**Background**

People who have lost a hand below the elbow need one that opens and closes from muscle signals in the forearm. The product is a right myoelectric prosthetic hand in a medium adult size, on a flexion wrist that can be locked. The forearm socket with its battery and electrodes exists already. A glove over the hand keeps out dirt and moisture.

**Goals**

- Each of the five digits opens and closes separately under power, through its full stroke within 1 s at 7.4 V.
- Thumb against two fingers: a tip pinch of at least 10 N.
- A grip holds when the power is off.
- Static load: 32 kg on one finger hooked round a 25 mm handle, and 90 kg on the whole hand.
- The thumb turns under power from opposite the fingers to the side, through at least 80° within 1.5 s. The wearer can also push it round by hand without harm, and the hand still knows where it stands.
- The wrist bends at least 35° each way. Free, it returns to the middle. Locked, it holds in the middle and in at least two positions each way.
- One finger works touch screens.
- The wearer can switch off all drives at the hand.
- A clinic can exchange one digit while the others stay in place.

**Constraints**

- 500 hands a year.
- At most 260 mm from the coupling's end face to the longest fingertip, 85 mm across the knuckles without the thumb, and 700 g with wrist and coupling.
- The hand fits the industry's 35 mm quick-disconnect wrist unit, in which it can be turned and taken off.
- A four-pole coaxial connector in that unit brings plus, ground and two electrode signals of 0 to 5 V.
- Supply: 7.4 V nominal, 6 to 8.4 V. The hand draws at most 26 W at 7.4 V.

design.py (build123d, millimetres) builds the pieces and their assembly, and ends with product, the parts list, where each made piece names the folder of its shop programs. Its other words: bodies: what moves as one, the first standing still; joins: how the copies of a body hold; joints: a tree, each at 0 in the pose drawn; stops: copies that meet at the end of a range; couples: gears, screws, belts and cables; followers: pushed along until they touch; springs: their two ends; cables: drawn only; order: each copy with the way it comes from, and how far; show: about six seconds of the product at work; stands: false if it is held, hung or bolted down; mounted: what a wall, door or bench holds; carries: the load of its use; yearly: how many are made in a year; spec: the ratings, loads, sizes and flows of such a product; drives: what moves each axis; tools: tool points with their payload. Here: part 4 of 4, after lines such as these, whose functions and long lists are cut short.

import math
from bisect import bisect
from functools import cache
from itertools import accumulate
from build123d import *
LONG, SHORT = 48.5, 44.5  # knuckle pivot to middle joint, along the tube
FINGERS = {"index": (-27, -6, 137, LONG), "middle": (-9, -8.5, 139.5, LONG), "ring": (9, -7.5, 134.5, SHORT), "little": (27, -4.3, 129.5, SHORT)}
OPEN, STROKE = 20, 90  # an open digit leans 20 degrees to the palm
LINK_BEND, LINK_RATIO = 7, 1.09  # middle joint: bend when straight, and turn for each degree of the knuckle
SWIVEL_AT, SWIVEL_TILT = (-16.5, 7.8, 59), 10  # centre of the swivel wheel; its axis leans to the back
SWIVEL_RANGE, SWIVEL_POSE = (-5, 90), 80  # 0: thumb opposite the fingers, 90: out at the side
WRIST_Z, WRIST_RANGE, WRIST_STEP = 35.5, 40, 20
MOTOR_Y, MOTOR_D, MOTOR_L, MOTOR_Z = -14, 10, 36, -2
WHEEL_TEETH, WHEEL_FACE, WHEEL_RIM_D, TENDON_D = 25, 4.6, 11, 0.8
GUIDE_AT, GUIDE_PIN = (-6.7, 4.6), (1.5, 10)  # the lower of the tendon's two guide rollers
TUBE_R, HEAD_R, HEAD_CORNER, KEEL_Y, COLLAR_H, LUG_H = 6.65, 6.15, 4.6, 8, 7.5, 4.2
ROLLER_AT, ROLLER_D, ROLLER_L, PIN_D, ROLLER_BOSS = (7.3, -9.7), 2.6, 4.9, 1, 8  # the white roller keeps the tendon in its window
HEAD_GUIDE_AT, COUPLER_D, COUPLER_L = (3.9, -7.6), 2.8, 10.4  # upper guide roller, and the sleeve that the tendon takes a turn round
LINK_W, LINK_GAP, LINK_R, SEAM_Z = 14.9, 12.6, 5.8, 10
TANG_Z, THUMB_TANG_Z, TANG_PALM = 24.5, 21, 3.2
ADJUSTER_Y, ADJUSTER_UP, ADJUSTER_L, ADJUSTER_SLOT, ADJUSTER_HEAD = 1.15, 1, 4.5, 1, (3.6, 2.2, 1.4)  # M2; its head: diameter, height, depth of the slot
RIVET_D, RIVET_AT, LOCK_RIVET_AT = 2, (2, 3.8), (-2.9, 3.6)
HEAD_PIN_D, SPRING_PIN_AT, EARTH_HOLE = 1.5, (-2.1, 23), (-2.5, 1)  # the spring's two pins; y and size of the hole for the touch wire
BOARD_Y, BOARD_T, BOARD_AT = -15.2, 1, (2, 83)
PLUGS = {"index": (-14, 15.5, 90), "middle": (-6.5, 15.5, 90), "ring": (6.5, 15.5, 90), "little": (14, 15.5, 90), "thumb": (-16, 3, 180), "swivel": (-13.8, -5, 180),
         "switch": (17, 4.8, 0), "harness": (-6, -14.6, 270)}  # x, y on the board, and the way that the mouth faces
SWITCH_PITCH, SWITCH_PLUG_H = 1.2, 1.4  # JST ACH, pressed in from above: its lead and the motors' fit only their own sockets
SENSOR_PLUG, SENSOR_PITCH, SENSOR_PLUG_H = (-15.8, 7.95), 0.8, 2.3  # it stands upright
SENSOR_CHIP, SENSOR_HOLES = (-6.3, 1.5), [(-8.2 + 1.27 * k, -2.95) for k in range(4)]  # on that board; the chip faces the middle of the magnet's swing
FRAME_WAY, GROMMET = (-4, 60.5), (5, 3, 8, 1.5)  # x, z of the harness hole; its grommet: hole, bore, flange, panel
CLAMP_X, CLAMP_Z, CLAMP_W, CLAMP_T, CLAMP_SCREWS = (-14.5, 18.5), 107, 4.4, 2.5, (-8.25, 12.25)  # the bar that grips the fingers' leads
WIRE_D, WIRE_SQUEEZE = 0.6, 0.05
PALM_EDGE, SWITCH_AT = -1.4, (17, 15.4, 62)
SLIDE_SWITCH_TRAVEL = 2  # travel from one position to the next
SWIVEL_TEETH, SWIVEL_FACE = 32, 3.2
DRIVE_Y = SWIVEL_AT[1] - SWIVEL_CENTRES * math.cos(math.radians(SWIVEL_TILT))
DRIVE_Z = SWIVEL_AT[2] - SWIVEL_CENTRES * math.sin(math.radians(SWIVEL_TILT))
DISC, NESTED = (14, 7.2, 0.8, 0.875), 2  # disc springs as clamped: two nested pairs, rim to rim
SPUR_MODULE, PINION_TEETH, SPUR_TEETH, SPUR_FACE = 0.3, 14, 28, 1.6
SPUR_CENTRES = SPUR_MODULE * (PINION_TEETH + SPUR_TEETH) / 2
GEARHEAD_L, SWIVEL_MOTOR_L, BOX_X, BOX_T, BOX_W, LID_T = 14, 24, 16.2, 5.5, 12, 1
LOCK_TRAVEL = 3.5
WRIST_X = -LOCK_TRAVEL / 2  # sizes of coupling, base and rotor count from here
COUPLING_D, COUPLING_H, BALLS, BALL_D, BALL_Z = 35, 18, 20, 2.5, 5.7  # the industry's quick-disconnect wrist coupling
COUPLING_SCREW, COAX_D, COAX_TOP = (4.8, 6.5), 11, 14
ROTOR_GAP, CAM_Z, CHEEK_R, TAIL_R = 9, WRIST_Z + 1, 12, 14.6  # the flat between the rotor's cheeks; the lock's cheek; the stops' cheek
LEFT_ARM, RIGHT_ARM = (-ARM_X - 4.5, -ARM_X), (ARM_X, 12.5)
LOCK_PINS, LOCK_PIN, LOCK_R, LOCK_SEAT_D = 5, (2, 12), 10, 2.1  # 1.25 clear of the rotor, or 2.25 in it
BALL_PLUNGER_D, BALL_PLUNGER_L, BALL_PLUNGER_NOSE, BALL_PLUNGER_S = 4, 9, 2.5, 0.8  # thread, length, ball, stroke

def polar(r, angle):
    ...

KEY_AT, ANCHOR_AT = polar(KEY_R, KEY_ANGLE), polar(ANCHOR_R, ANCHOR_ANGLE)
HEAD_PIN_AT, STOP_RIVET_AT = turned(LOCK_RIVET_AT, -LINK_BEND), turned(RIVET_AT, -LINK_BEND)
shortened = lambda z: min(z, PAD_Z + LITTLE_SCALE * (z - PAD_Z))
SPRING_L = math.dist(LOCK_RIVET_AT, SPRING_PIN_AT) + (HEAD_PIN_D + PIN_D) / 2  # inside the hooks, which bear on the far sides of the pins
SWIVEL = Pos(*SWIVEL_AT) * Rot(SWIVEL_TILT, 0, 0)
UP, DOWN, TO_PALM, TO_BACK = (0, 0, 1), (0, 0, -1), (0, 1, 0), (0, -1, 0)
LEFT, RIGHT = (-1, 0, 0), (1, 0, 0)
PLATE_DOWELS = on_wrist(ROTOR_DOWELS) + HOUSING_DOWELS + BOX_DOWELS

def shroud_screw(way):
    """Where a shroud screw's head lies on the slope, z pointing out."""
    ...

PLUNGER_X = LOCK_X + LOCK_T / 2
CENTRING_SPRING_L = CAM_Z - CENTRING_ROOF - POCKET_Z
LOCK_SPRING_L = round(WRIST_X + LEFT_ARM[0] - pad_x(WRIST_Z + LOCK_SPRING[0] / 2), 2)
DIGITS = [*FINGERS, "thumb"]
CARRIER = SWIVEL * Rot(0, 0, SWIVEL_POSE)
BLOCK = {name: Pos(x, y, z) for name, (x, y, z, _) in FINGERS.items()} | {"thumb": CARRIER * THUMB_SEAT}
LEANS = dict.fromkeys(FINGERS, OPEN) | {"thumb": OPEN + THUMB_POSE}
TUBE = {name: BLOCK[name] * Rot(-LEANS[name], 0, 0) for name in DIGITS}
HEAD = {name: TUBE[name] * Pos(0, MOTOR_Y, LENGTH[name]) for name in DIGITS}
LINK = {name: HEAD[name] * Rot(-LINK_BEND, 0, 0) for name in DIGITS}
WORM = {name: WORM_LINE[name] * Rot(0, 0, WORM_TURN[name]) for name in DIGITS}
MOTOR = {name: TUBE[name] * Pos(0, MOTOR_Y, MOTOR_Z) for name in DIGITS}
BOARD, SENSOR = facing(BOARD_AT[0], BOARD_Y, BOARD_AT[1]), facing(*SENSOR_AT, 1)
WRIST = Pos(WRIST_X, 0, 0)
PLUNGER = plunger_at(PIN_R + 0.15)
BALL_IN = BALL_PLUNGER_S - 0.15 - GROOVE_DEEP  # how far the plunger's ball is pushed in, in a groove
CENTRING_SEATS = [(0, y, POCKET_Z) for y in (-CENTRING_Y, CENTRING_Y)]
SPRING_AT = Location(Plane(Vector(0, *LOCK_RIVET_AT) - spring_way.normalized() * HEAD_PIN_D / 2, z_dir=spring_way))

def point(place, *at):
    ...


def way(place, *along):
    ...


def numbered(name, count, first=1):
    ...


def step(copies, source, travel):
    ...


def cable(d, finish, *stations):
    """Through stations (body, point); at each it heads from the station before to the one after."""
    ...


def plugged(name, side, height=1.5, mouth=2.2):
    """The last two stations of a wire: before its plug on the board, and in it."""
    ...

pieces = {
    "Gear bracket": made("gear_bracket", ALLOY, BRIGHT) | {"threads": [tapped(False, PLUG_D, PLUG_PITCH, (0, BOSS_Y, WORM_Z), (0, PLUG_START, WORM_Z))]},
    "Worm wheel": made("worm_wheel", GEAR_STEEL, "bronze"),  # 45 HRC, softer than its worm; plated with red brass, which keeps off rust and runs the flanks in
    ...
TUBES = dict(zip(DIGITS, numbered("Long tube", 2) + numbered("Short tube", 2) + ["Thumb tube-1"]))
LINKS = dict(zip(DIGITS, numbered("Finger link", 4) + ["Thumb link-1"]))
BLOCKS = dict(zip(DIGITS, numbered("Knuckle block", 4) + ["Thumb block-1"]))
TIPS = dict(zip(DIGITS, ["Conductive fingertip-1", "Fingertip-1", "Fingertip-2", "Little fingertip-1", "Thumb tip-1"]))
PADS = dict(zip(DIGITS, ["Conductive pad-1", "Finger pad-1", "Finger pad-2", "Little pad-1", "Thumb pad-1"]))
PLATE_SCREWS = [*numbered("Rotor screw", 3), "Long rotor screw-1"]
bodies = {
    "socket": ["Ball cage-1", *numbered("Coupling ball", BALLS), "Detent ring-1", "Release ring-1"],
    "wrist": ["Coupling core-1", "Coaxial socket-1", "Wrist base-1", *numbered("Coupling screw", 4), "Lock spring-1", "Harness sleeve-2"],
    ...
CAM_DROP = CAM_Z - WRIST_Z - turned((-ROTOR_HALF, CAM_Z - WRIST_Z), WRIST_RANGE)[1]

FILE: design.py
joints = [
    # The forearm's socket keys the coupling's outer rings; a spring inside the unit presses the toothed ring on the core
    {"name": "coupling", "type": "hinge", "on": "socket", "moves": "wrist", "at": [WRIST_X, 0, BALL_Z], "axis": UP, "holds_by": ["Detent ring-1", "Coupling core-1"]},
    {"name": "lock", "type": "slide", "on": "wrist", "moves": "lock plate", "at": [PLUNGER_X, 0, WRIST_Z], "axis": LEFT, "range": [0, LOCK_TRAVEL], "holds_by": ["Plunger ball-1", "Wrist pin-2"]},
    {"name": "detent", "type": "slide", "on": "lock plate", "moves": "plunger ball", "at": point(PLUNGER, 0, 0, 0), "axis": way(PLUNGER, *DOWN), "range": [-BALL_IN, BALL_PLUNGER_S - BALL_IN]},
    # Unlocked, it springs back to the middle; it locks every 20 degrees
    {"name": "wrist", "type": "hinge", "on": "wrist", "moves": "palm", "at": [WRIST_X, 0, WRIST_Z], "axis": LEFT, "range": [-WRIST_RANGE, WRIST_RANGE], "holds_by": ["Centring slide-1", "Wrist rotor-1"]},
    {"name": "centring", "type": "slide", "on": "wrist", "moves": "centring slide", "at": [WRIST_X, 0, CAM_Z], "axis": DOWN, "range": [0, round(CAM_DROP + 0.1, 1)]},
    {"name": "switch", "type": "slide", "on": "palm", "moves": "switch lever", "at": SWITCH_AT, "axis": RIGHT, "range": [0, SLIDE_SWITCH_TRAVEL], "holds_by": ["Switch body-1", "Switch lever-1"]},
    {"name": "thumb swivel", "type": "hinge", "on": "palm", "moves": "thumb carrier", "at": SWIVEL_AT, "axis": way(SWIVEL, *UP), "range": [end - SWIVEL_POSE for end in SWIVEL_RANGE]},
    *[{"name": name, "type": "hinge", "on": "palm", "moves": name, "at": [x, DRIVE_Y, DRIVE_Z + level * SPUR_CENTRES], "axis": LEFT}
      for name, x, level in (("swivel worm", SWIVEL_AT[0], 0), ("gearhead input", BOX_X, 0), ("idler", BOX_X, 1), ("swivel rotor", BOX_X, 2))],
]
couples = [
    {"follows": "swivel worm", "drive": "thumb swivel", "ratio": SWIVEL_TEETH, "between": ["Worm shaft-6", "Swivel wheel-1"]},
    {"follows": "gearhead input", "drive": "swivel worm", "ratio": 16, "between": ["Gearhead input-1", "Gearhead output-1"], "unit": True},
    {"follows": "idler", "drive": "gearhead input", "ratio": -SPUR_TEETH / PINION_TEETH, "between": ["Transfer pinion-2", "Transfer wheel-2"]},
    {"follows": "swivel rotor", "drive": "idler", "ratio": -SPUR_TEETH / PINION_TEETH, "between": ["Transfer pinion-1", "Transfer wheel-1"]},
]
followers = [{"joint": "detent", "between": ["Plunger ball-1", "Wrist pin-2"], "toward": -1}, {"joint": "centring", "between": ["Centring slide-1", "Wrist rotor-1"], "toward": -1}]
stops = [{"joint": "lock", "at": 0, "between": ["Wrist shroud-1", "Wrist base-1"]}, {"joint": "lock", "at": LOCK_TRAVEL, "between": ["Lock plate-1", "Wrist base-1"]},
         *[{"joint": "wrist", "at": end, "between": ["Wrist rotor-1", "Wrist base-1"]} for end in (-WRIST_RANGE, WRIST_RANGE)],
         *[{"joint": "thumb swivel", "at": end - SWIVEL_POSE, "between": ["Thumb carrier-1", "Limit pin-1"]} for end in SWIVEL_RANGE]]
springs = [{"copy": "Lock spring-1", "from": ["wrist", point(WRIST, LEFT_ARM[0], 0, WRIST_Z)], "to": ["lock plate", point(WRIST, LEFT_ARM[0] - LOCK_SPRING_L, 0, WRIST_Z)]},
           *[{"copy": f"Centring spring-{k}", "from": ["wrist", point(WRIST, *at)], "to": ["centring slide", point(WRIST * Pos(*at), 0, 0, CENTRING_SPRING_L)]} for k, at in enumerate(CENTRING_SEATS, 1)]]
# On threads, glue is thread lock; on round seats of metal it is retaining compound.
joins = [["Coaxial socket-1", "Coupling core-1", "press"], ["Swivel bush-1", "Swivel housing-1", "press"], ["Worm bush-6", "Swivel housing-1", "press"],
         ["Cross pin-1", "Thumb carrier-1", "press"], ["Limit pin-1", "Chassis-1", "press"], ["Magnet-1", "Thumb carrier-1", "glue"],
         *[[pin, seat, "press"] for name, seat in (("Wrist pin", "Wrist rotor-1"), ("Lid pin", "Transfer box-1")) for pin in numbered(name, 2)],
         *[[pin, seat, "glue"] for name, count, seat in (("Lock pin", LOCK_PINS, "Lock plate-1"), ("Dowel", len(PLATE_DOWELS), "Base plate-1")) for pin in numbered(name, count)],
         *[[copy, "Wrist rotor-1", "glue"] for copy in (*PLATE_SCREWS, "Harness sleeve-1")], ["Harness sleeve-2", "Wrist base-1", "glue"],
         *[[copy, "Base plate-1", "glue"] for copy in numbered("Foot screw", 2)], ["Clutch pin-1", "Swivel spigot-1", "glue"],
         ["Plunger body-1", "Lock plate-1", "glue"], ["Swivel cap-1", "Swivel housing-1", "glue"],
         ["Switch body-1", "Palm cover-1", "glue"], ["End plug-6", "Swivel housing-1", "glue"], ["Clutch nut-1", "Swivel spigot-1", "glue"], ["Pivot screw-1", "Chassis-1", "glue"],
         ["Gearhead-1", "Transfer box-1", "glue"], ["Swivel motor-1", "Transfer box-1", "glue"], ["Transfer pinion-1", "Swivel motor shaft-1", "glue"], ["Transfer wheel-2", "Gearhead input-1", "glue"]]
# A motor gives 1.5 mN m steady. Head, bevels or spurs and the greased worm pass 20% of its torque; the worms lock themselves. Speeds are those of a free stroke, at 0.25 A and 30000 rpm.
# Digits, 1600:1: 0.48 N m, and 1.15 at the bridge's 1.67 A; 112 degrees a second. Swivel, 2048:1: 0.61 N m, and 0.98 at 1.11 A, so it stalls before its clutch slips (1.16 at the least); 88 degrees a second.
drives = [{"joint": "thumb swivel", "by": ["Swivel motor-1", "Swivel motor shaft-1"], "rated": 0.6, "peak": 0.98, "speed": 85}]
digit_groups = {}

# Supply: 7.4 V (6 to 8.4), 5 A at most, from the protected pack in the forearm socket, by the coaxial socket and the red and black harness cores to J1 and the 4 A fuse F1.
#   7.4 V feeds three double H-bridges (1.5 A steady, 2 A peak). A digit that stalls at its shunt's 1.67 A draws 0.8 A (1 A at 6 V) and is cut off after 50 ms;
#   the controller tightens three digits at a time at most, and pulses the rest so that all motors draw no more than 3.3 A.
#   Through the slide switch (J8, two wires, a plug of its own series) it feeds the 3.3 V rail, 150 mA: controller, radio and both sensors, and the bridges' wake line. So the switch stops all drives.
# Motors, two wires each: index J2 and middle J3 (U1), ring J4 and little J5 (U2), thumb J6 and swivel J7 (U3). The worms hold without power; there are no brakes.
# Sensing: stalls are read at the shunts. A Hall sensor on its own board beside the carrier reads the swivel's angle from the magnet, also after the thumb was turned by hand;
#   its four wires (clock, ground, 3.3 V, data) are soldered there, and plug into J9.
# Electrodes, open and close, 0 to 5 V: the white and blue harness cores, J1, through dividers to two analogue inputs.
# The harness crosses the wrist's axis in a slack bow, and slides in its two sleeves.
# Touch screens: the index tip's coat is joined by two fine wires, and by its spring between them, to the motor's case.
CORE_D, EARTH_D, SIGNAL_D, POLES = 1, 0.3, 0.4, {-1: "black plastic", 1: "red plastic"}
SLACK_R, SLACK_AT = 4.5, {"index": (-28, 118.5), "middle": (-9, 120), "ring": (12, 115.5), "little": (22, 113)}  # each loop of leads is 28 long, and gives 9 to its knuckle
cables = [cable(EARTH_D, "copper", *[("index tip", point(LINK["index"], *at)) for at in ((2.5, -1.4, TANG_Z + 2), (1.3, -1.8, TANG_Z + 1), (1.1, SPRING_PIN_AT[0], SPRING_PIN_AT[1] + PIN_D / 2))]),
          cable(EARTH_D, "copper", *[("index", point(HEAD["index"], x, EARTH_HOLE[0], z)) for x, z in ((1.3, HEAD_PIN_AT[1] - HEAD_PIN_D / 2), (0.4, 2.2), (0, 1), (0, -3), (0, MOTOR_Z + MOTOR_L - LONG))])]
for k, (colour, u, v) in enumerate((("red", -0.55, -0.55), ("black", -0.55, 0.55), ("white", 0.55, 0.55), ("blue", 0.55, -0.55))):
    x = WRIST_X + u
    cables.append(cable(CORE_D, f"{colour} plastic", ("wrist", (x + u, 2 * v, COAX_TOP)), *[("wrist", (x, v, z)) for z in (17, 19, 28, 30)], ("palm", (x + 1.2, v, WRIST_Z - 1)),
                        *[("palm", (x, v, z)) for z in (38.5, 40.5, 50, 52)], ("palm", (x - 0.7, v + 1.1, 57)), ("palm", (x - 1.5, v / 2 - 0.4, 61 + v)),
                        *[("palm", (FRAME_WAY[0] + u, y, FRAME_WAY[1] + v + up)) for y, up in ((-6, 0.4), (-10, 0), (-13, -0.1), (-15.6 + v, 0.5))], *plugged("harness", 2 * k - 3, 1, 3.4)))
for k, hole in enumerate(SENSOR_HOLES):  # from the sensor board's back, round the edges of frame and control board
    up, plug_at = (k - 1.5) * (SIGNAL_D + 0.1), (SENSOR_PLUG[0] + (k - 1.5) * SENSOR_PITCH, SENSOR_PLUG[1])
    cables.append(cable(SIGNAL_D, "black plastic", *[("palm", at) for at in (
        point(SENSOR, *hole, 0), point(SENSOR, *hole, -1 - 0.45 * k), (-15, -9.3 - 0.45 * k, 96.3 + up), (-20, -9.9, 93.3 + up), (-23.2, -12, 91.5 + up), (-23.2, -17.5, 90.7 + up),
        (-19.5, -20, 90.7 + up), point(BOARD, *plug_at, BOARD_T + SENSOR_PLUG_H + 1 + 0.3 * k), point(BOARD, *plug_at, BOARD_T + SENSOR_PLUG_H - 0.3))]))
for side, colour in POLES.items():
    motor_z, pin_x = DRIVE_Z + 2 * SPUR_CENTRES, SWITCH_AT[0] + 1.25 + 1.25 * side
    cables += [cable(WIRE_D, colour, ("palm", (BOX_X - SWIVEL_MOTOR_L - 1.2, DRIVE_Y + 3 * side, motor_z)), ("palm", (-12, DRIVE_Y + 2.4 * side - 1, motor_z + 0.8)),
                     ("palm", (-17, -10, 75.5 - 0.6 * side)), ("palm", (-18, -15.5, 78 - 0.5 * side)), *plugged("swivel", side / 2)),
               cable(WIRE_D, colour, ("palm", (pin_x, 8.7, SWITCH_AT[2])), ("palm", (pin_x, 6, 64.5)), ("palm", (21 + side / 2, 5, 77)), ("palm", (24.5, -1, 85 + side / 2)),
                     ("palm", (27, -13, 86 + side / 2)), ("palm", (26, -16.2, 87 + side / 2)), *plugged("switch", side * SWITCH_PITCH / 2, SWITCH_PLUG_H / 2))]

for n, name in enumerate(DIGITS, 1):
    finger, base = name in FINGERS, "palm" if name in FINGERS else "thumb carrier"
    my, pair = lambda piece: f"{piece}-{n}", lambda piece: numbered(piece, 2, 2 * n - 1)
    along, to_palm, sideways = way(TUBE[name], *UP), way(TUBE[name], *TO_PALM), way(TUBE[name], *LEFT)
    ends = [end - LEANS[name] + OPEN for end in (0, STROKE)]
    link_along, motor_bevel = way(LINK[name], *UP), f"Bevel gear-{n + len(DIGITS)}"
    outer = [LINKS[name], TIPS[name], PADS[name], my("Joint rivet"), *pair("Tip screw")]
    bodies[base] += [BLOCKS[name], my("Worm wheel"), my("Spindle"), my("Wheel screw")]
    bodies[name] = [my("Gear bracket"), my("Worm bush"), my("End plug"), my("Gear motor"), my("Knuckle shroud"), TUBES[name], *pair("Collar screw"), *pair("Pivot pin")]
    bodies[f"{name} worm"], bodies[f"{name} rotor"] = [my("Worm shaft"), my("Bevel gear")], [my("Gear motor shaft"), motor_bevel]
    joints += [{"name": name, "type": "hinge", "on": base, "moves": name, "at": point(TUBE[name], 0, 0, 0), "axis": sideways, "range": ends},
               {"name": f"{name} worm", "type": "hinge", "on": name, "moves": f"{name} worm", "at": point(WORM[name], 0, 0, 0), "axis": to_palm},
               {"name": f"{name} rotor", "type": "hinge", "on": name, "moves": f"{name} rotor", "at": point(MOTOR[name], 0, 0, 0), "axis": along}]
    couples += [{"follows": f"{name} worm", "drive": name, "ratio": -WHEEL_TEETH, "between": [my("Worm shaft"), my("Worm wheel")]},
                {"follows": f"{name} rotor", "drive": f"{name} worm", "ratio": -1, "between": [motor_bevel, my("Bevel gear")]}]
    drives.append({"joint": name, "by": [my("Gear motor"), my("Gear motor shaft")], "rated": 0.48, "peak": 1.15, "speed": 110})
    stops += [{"joint": name, "at": end, "between": [copy, BLOCKS[name]]} for end, copy in zip(ends, (my("Gear bracket"), TUBES[name]))]
    joins += [[my("Worm bush"), my("Gear bracket"), "press"], [my("Spindle"), BLOCKS[name], "glue"], [my("Knuckle shroud"), my("Gear bracket"), "snap"],
              [my("End plug"), my("Gear bracket"), "glue"], [my("Gear motor"), my("Gear bracket"), "glue"], [my("Bevel gear"), my("Worm shaft"), "glue"],
              [motor_bevel, my("Gear motor shaft"), "glue"], [PADS[name], TIPS[name], "overmould"], *[[pin, TUBES[name], "press"] for pin in pair("Pivot pin")]]
    for side, colour in POLES.items():  # down the tube's channel, out through the bracket, and from the shroud's edge, near the pivot, in a loop to the clamp
        inside = [(3, MOTOR_Y, 34.9), (1.3, -11, 34.9), (0.45, -9, 34.6), (0.35, -8.45, 32.8), (0.35, -8.45, 30), (0.35, -8.5, 9), (0.35, -8.5, 3.5), (0.4, -8.45, 1.7), (1.1, -8.35, 0.2),
                  (2.6, -8.6, -0.1), (4.4, -8.6, -0.1), (5.7, -8, -0.5), (5.98, -6.8, -1.9), (5.98, -5.6, -3.2), (5.98, -4.4, -4.8)]
        if finger:
            (x, y, z, _), (cx, cz), toward = FINGERS[name], SLACK_AT[name], BOARD_AT[0] + PLUGS[name][0] + side / 2
            out = math.copysign(1, x)
            loop = [(cx + out * u, -17.2 + (turn - 225) / 160, cz + w) for turn in range(225, 500, 45) for u, w in [polar(SLACK_R - 0.35 * side * out, turn)]]
            outside = [*[("palm", point(BLOCK[name], 5.98 * side, *at)) for at in ((-5.9, -8), (-6.5, -13.5))], ("palm", ((x + 4 * side + 2 * loop[0][0]) / 3, -14.6, z - 16.6 + side / 3)),
                       *[("palm", at) for at in loop], *[("palm", (toward, BOARD_Y - WIRE_D / 2, CLAMP_Z + up)) for up in (4, 2.2, -1.8)], plugged(name, -side / 2)[1]]
        else:
            outside = [*[(base, point(BLOCK[name], 5.98 * side, *at)) for at in ((-8, -1), (-13, -6), (-8.5, -13), (-11.5, -19))], (base, point(BLOCK[name], 2 * side, -11.5, -25.5)),
                       *[("palm", (x, y, z + side / 2)) for x, y, z in ((-6.5, -4, 76.3), (-11, -9.6, 78), (-17, -10.3, 82.5), (-21.3, -12, 86), (-21.3, -15.8, 86))], *plugged(name, -side / 2)]
        cables.append(cable(WIRE_D, colour, *[(name, point(TUBE[name], side * x, y, z)) for x, y, z in inside], *outside))
    back = [-c for c in to_palm]
    motor = {"group": f"{name} motor", "steps": [{"put": [my("Gear motor"), my("Gear motor shaft")]}, step(motor_bevel, [-c for c in along], 5)]}
    tip = {"group": f"{name} shell", "steps": [{"put": [TIPS[name]]}, step(PADS[name], link_along, 16)]}
    drive = [{"put": [my("Gear bracket")]}, step(my("Worm bush"), to_palm, 20), step(my("Worm shaft"), to_palm, 22), step(my("End plug"), to_palm, 6), step(my("Bevel gear"), back, 12),
             step(f"@{name} motor", along, 26), step(my("Worm wheel"), along, 22),
             step(BLOCKS[name], way(BLOCK[name], *TO_PALM), 16), step(my("Spindle"), sideways, 16), step(my("Wheel screw"), sideways, 16)]
    casing = [step(my("Knuckle shroud"), [-c for c in along], 23), step(TUBES[name], along, 32), step(pair("Collar screw"), along, 8)]
    pivots = [step(LINKS[name], link_along, 24), step(pair("Pivot pin")[0], sideways, 8), step(pair("Pivot pin")[1], [-c for c in sideways], 8)]
    rivet, last = step(my("Joint rivet"), sideways, 18), [step(f"@{name} shell", link_along, 19), step(pair("Tip screw"), sideways, 9)]
    if not finger:  # out at the side, it closes on the hand's edge 5 degrees before its own stop
        joints[-3]["after"] = {"thumb swivel": -SWIVEL_POSE}
        bodies[name] += [*outer, "Joint rivet-6"]
        digit_groups[name] = [motor, tip, {"group": name, "steps": [*drive, *casing, *pivots, rivet, step("Joint rivet-6", sideways, 18), *last]}]
        continue
    guides, guide_pins = [my("Knuckle roller"), my("Guide roller")], pair("Guide pin")
    bodies[name] += [*guides, *guide_pins, my("Tendon roller"), my("Roller pin"), my("Head pin")]  # the rollers turn on their pins
    bodies[f"{name} tip"] = [*outer, my("Tendon sleeve"), my("Spring pin"), my("Return spring"), my("Tendon adjuster")]
    joints.append({"name": f"{name} tip", "type": "hinge", "on": name, "moves": f"{name} tip", "at": point(HEAD[name], 0, 0, 0), "axis": sideways, "range": [0, round(STROKE * LINK_RATIO, 1)]})
    couples.append({"follows": f"{name} tip", "drive": name, "ratio": LINK_RATIO, "cable": True})  # the mean over the stroke
    stops.append({"joint": f"{name} tip", "at": 0, "between": [my("Tendon sleeve"), TUBES[name]]})
    springs.append({"copy": my("Return spring"), "from": [name, point(LINK[name] * SPRING_AT, 0, 0, 0)], "to": [f"{name} tip", point(LINK[name] * SPRING_AT, 0, 0, SPRING_L)]})
    joins += [[guide_pins[0], my("Gear bracket"), "press"], *[[pin, TUBES[name], "press"] for pin in (guide_pins[1], my("Roller pin"), my("Head pin"))], [my("Spring pin"), LINKS[name], "press"]]
    digit_groups[name] = [motor, tip, {"group": name, "steps": [
        *drive, step(guides[0], along, 12), step(guide_pins[0], sideways, 14), *casing, step(guides[1], to_palm, 7), step(guide_pins[1], sideways, 14), step(my("Tendon roller"), to_palm, 5),
        step(my("Roller pin"), sideways, 12), step(my("Head pin"), sideways, 12), step(my("Return spring"), way(LINK[name] * SPRING_AT, *UP), 6), *pivots,
        step(my("Tendon sleeve"), way(LINK[name], *TO_PALM), 7), rivet, step(my("Spring pin"), sideways, 9), step(my("Tendon adjuster"), link_along, 6), *last]}]
    # The tendon is one pre-stretched UHMWPE braid, 900 N a strand; 0.75 kg at the tip puts up to 43 N on each. Its middle lies in the wheel's hole, and the drums draw 9.3 mm of it.
    # Each strand takes a turn round the sleeve, on an arm of 4 to 6 mm, and both are knotted behind the adjuster
    for side in (-1, 1):
        drum_x, drum_r, wrap, turn_r = side * (WHEEL_FACE + TENDON_D) / 2, (WHEEL_RIM_D + TENDON_D) / 2, (ROLLER_D + TENDON_D) / 2, (COUPLER_D + TENDON_D) / 2
        round_on = lambda body, place, x, r, angle, sense: [body, point(place, x, *polar(r, angle)), way(place, 0, *polar(1, angle + 90 * sense))]
        tang_y, slot_z = TANG_PALM + TENDON_D / 2 + 0.1, TANG_Z + ADJUSTER_UP + ADJUSTER_HEAD[1] - ADJUSTER_HEAD[2] + TENDON_D * (1 + side / 2)
        cables.append({"d": TENDON_D, "finish": "white plastic", "through": [
            ["palm", point(BLOCK[name], 0, *ANCHOR_AT), (side, 0, 0)], ["palm", point(BLOCK[name], drum_x - 0.9 * side, *ANCHOR_AT), (side, 0, 0)],
            ["palm", point(BLOCK[name], drum_x, ANCHOR_AT[0] - 0.8, ANCHOR_AT[1] - 0.6), (0, -0.72, -0.69)],
            *[round_on("palm", BLOCK[name], drum_x, drum_r, angle, -1) for angle in (255, 220, 185)],
            *[round_on(name, TUBE[name] * Pos(0, *GUIDE_AT), drum_x, wrap, angle, -1) for angle in (204, 180)],
            round_on(name, HEAD[name] * Pos(0, *HEAD_GUIDE_AT), side * 1.3, wrap, 0, 1),
            *[round_on(f"{name} tip", LINK[name] * Pos(0, *RIVET_AT), side * (1.25 - 0.8 * angle / 360), turn_r, angle, 1) for angle in range(0, 361, 90)],
            *[[f"{name} tip", point(LINK[name], 0.45 * side, tang_y, z), link_along] for z in (SEAM_Z - 2, TANG_Z)],
            *[[f"{name} tip", point(LINK[name], 0, ADJUSTER_Y + y, slot_z), way(LINK[name], *TO_BACK)] for y in (1.2, -2.6)]]})

swivel_up, thumb_out = way(SWIVEL, *UP), way(BLOCK["thumb"], *UP)
order = [
    {"put": ["Ball cage-1", *numbered("Coupling ball", BALLS), "Coupling core-1", "Detent ring-1", "Release ring-1"]}, step("Coaxial socket-1", UP, 20), step("Wrist base-1", UP, 5),
    step(numbered("Coupling screw", 4), UP, 12), step("Harness sleeve-2", UP, 14), step(numbered("Centring spring", 2), UP, 16), step("Centring slide-1", UP, 20), step("Wrist rotor-1", UP, 25),
    step("Wrist pin-1", LEFT, 11), step("Wrist pin-2", RIGHT, 10),
    {"group": "lock", "steps": [{"put": ["Lock plate-1"]}, step(numbered("Lock pin", LOCK_PINS), LEFT, 8)]},
    step("@lock", RIGHT, 14), step(["Plunger body-1", "Plunger ball-1"], way(PLUNGER, *DOWN), 10), step("Lock spring-1", LEFT, 9), step("Wrist shroud-1", UP, 32),
    *[step(f"Shroud screw-{k}", way(shroud_screw(side), *UP), 7) for k, side in ((1, -1), (2, 1))],
    {"group": "base", "steps": [{"put": ["Base plate-1"]}, step(numbered("Dowel", 2), DOWN, 4), step(numbered("Dowel", 4, 3), UP, 4), step("Swivel housing-1", UP, 6),
                                step(numbered("Frame screw", 2), DOWN, 8), step("Swivel bush-1", swivel_up, 14)]},
    step("@base", UP, 6), step(PLATE_SCREWS, UP, 14), step("Harness sleeve-1", UP, 13),
    {"group": "swivel drive", "steps": [{"put": ["Transfer box-1"]}, step(["Gearhead-1", "Gearhead output-1", "Gearhead input-1"], LEFT, 7), step(["Swivel motor-1", "Swivel motor shaft-1"], LEFT, 7),
                                        step("Idler shaft-1", RIGHT, 7), *[step(copy, RIGHT, 6) for copy in ("Transfer wheel-1", "Transfer pinion-1", "Transfer wheel-2", "Transfer pinion-2")],
                                        step(numbered("Lid pin", 2), RIGHT, 5), step("Transfer lid-1", RIGHT, 3), step(numbered("Lid screw", 2), RIGHT, 6), step("Drive sleeve-1", LEFT, 5)]},
    step("@swivel drive", UP, 20), step(numbered("Box screw", 2), UP, 7), step("Worm bush-6", LEFT, 22), step("Worm shaft-6", LEFT, 26), step("End plug-6", LEFT, 9),
    {"group": "spigot", "steps": [{"put": ["Swivel spigot-1"]}, step("Clutch pin-1", way(CARRIER, *TO_PALM), 9)]}, step("@spigot", swivel_up, 16),
    {"put": ["Swivel wheel-1"], "path": [way(SWIVEL, 0, 1.4, 0), way(SWIVEL, 0, 0, 14)]},  # down beside the worm, then sideways into mesh; the washer's hub centres it
    *[step(copy, swivel_up, 14) for copy in ("Clutch washer-1", *numbered("Clutch spring", 2 * NESTED), "Clutch nut-1")], {"put": ["Swivel cap-1"], "path": [[0, 0, 3], [-1.4, 0, 0], [0, 0, 13]]},
    *digit_groups["thumb"],
    {"group": "thumb on carrier", "steps": [{"put": ["Thumb carrier-1"]}, step("Magnet-1", [-c for c in thumb_out], 5), step("@thumb", thumb_out, 12),
                                            step("Thumb guard-1", [-c for c in thumb_out], 28), step("Thumb screw-1", [-c for c in thumb_out], 10)]},
    step("@thumb on carrier", swivel_up, 8), step("Cross pin-1", way(CARRIER, *RIGHT), 9),
    {"group": "chassis", "steps": [{"put": ["Chassis-1"]}, step("Limit pin-1", way(SWIVEL, *DOWN), 8), step("Limit screw-1", TO_PALM, 10),
                                   step("Sensor board-1", TO_PALM, 8), step("Sensor screw-1", TO_PALM, 8)]},
    step("@chassis", UP, 30), step(numbered("Frame screw", 2, 3), TO_BACK, 8), step(numbered("Foot screw", 2), UP, 12), step("Pivot screw-1", swivel_up, 22), step("Grommet-1", TO_BACK, 6),
    step("Control board-1", TO_BACK, 5), step(numbered("Board screw", 3), TO_BACK, 6),
    *[entry for n, name in enumerate(FINGERS, 1) for entry in (*digit_groups[name], step(f"@{name}", UP, 10), step(f"Digit screw-{n}", TO_PALM, 9))],
    step("Lead clamp-1", TO_BACK, 5), step(numbered("Clamp screw", 2), TO_BACK, 8),
    {"group": "palm cover", "steps": [{"put": ["Palm cover-1"]}, step(["Switch body-1", "Switch lever-1"], TO_BACK, 10)]},
    step("@palm cover", TO_PALM, 22), step("Cover screw-1", TO_PALM, 10), step("Back cover-1", TO_BACK, 32), step([*numbered("Long cover screw", 2), "Short cover screw-1"], TO_BACK, 16),
]

product = {
    "name": "Myoelectric prosthetic hand with flexion wrist",
    "yearly": 500,
    "pieces": pieces, "bodies": bodies, "joins": joins, "joints": joints, "couples": couples, "followers": followers, "stops": stops, "springs": springs,
    "drives": drives, "cables": cables, "order": order,
    # A pinch of 11 to 15 N: the thumb against two fingers.
    "tools": [{"on": PADS[name], "at": point(LINK[name], 0, 6.5, shortened(46.5) if name == "little" else 46.5), "payload_kg": 0.75} for name in FINGERS]
             + [{"on": PADS["thumb"], "at": point(LINK["thumb"], 0, 1.7, 36.3), "payload_kg": 1.1}],
    "show": [
        {"move": {"thumb": -55, "thumb swivel": -72, "lock": LOCK_TRAVEL}, "seconds": 0.9},
        {"move": {"index": 37, "thumb": -25}, "seconds": 0.6},  # tip pinch
        {"move": {"middle": 80, "ring": 85, "little": 85}, "seconds": 0.8},
        {"move": {"index": 30, "thumb": -45}, "seconds": 0.3},
        {"move": {"thumb swivel": -20, "lock": 0}, "seconds": 0.9},
        {"move": {"thumb": 14, "wrist": -WRIST_STEP, "coupling": 110}, "seconds": 0.8},  # key grip
        {"move": {"lock": LOCK_TRAVEL}, "seconds": 0.2},
        {"move": {"lock": 0, "thumb": 0, "thumb swivel": 0}, "seconds": 0.3},
        {"move": {"wrist": WRIST_RANGE, "coupling": 60, "index": 80}, "seconds": 0.8},
        {"move": {"wrist": 0, "coupling": 0, **dict.fromkeys(FINGERS, 0)}, "seconds": 0.9},
    ],
    "carries": [{"on": numbered("Knuckle block", 4), "newtons": 880, "way": UP}],
    "stands": False, "mounted": ["Ball cage-1"],
    "spec": {"size": [100, None, 233], "grams": 631, "volts": 7.4, "watts": 26,
             # 32 kg on a finger, from a 25 mm handle against its root: 24 mm from the knuckle
             "loads": [{"on": "Long tube-2", "newtons": 314, "way": way(TUBE["middle"], *TO_BACK), "at": point(TUBE["middle"], 0, MOTOR_Y + KEEL_Y, 24)}, {"joint": "middle", "newton_metres": 7.5}]},
}
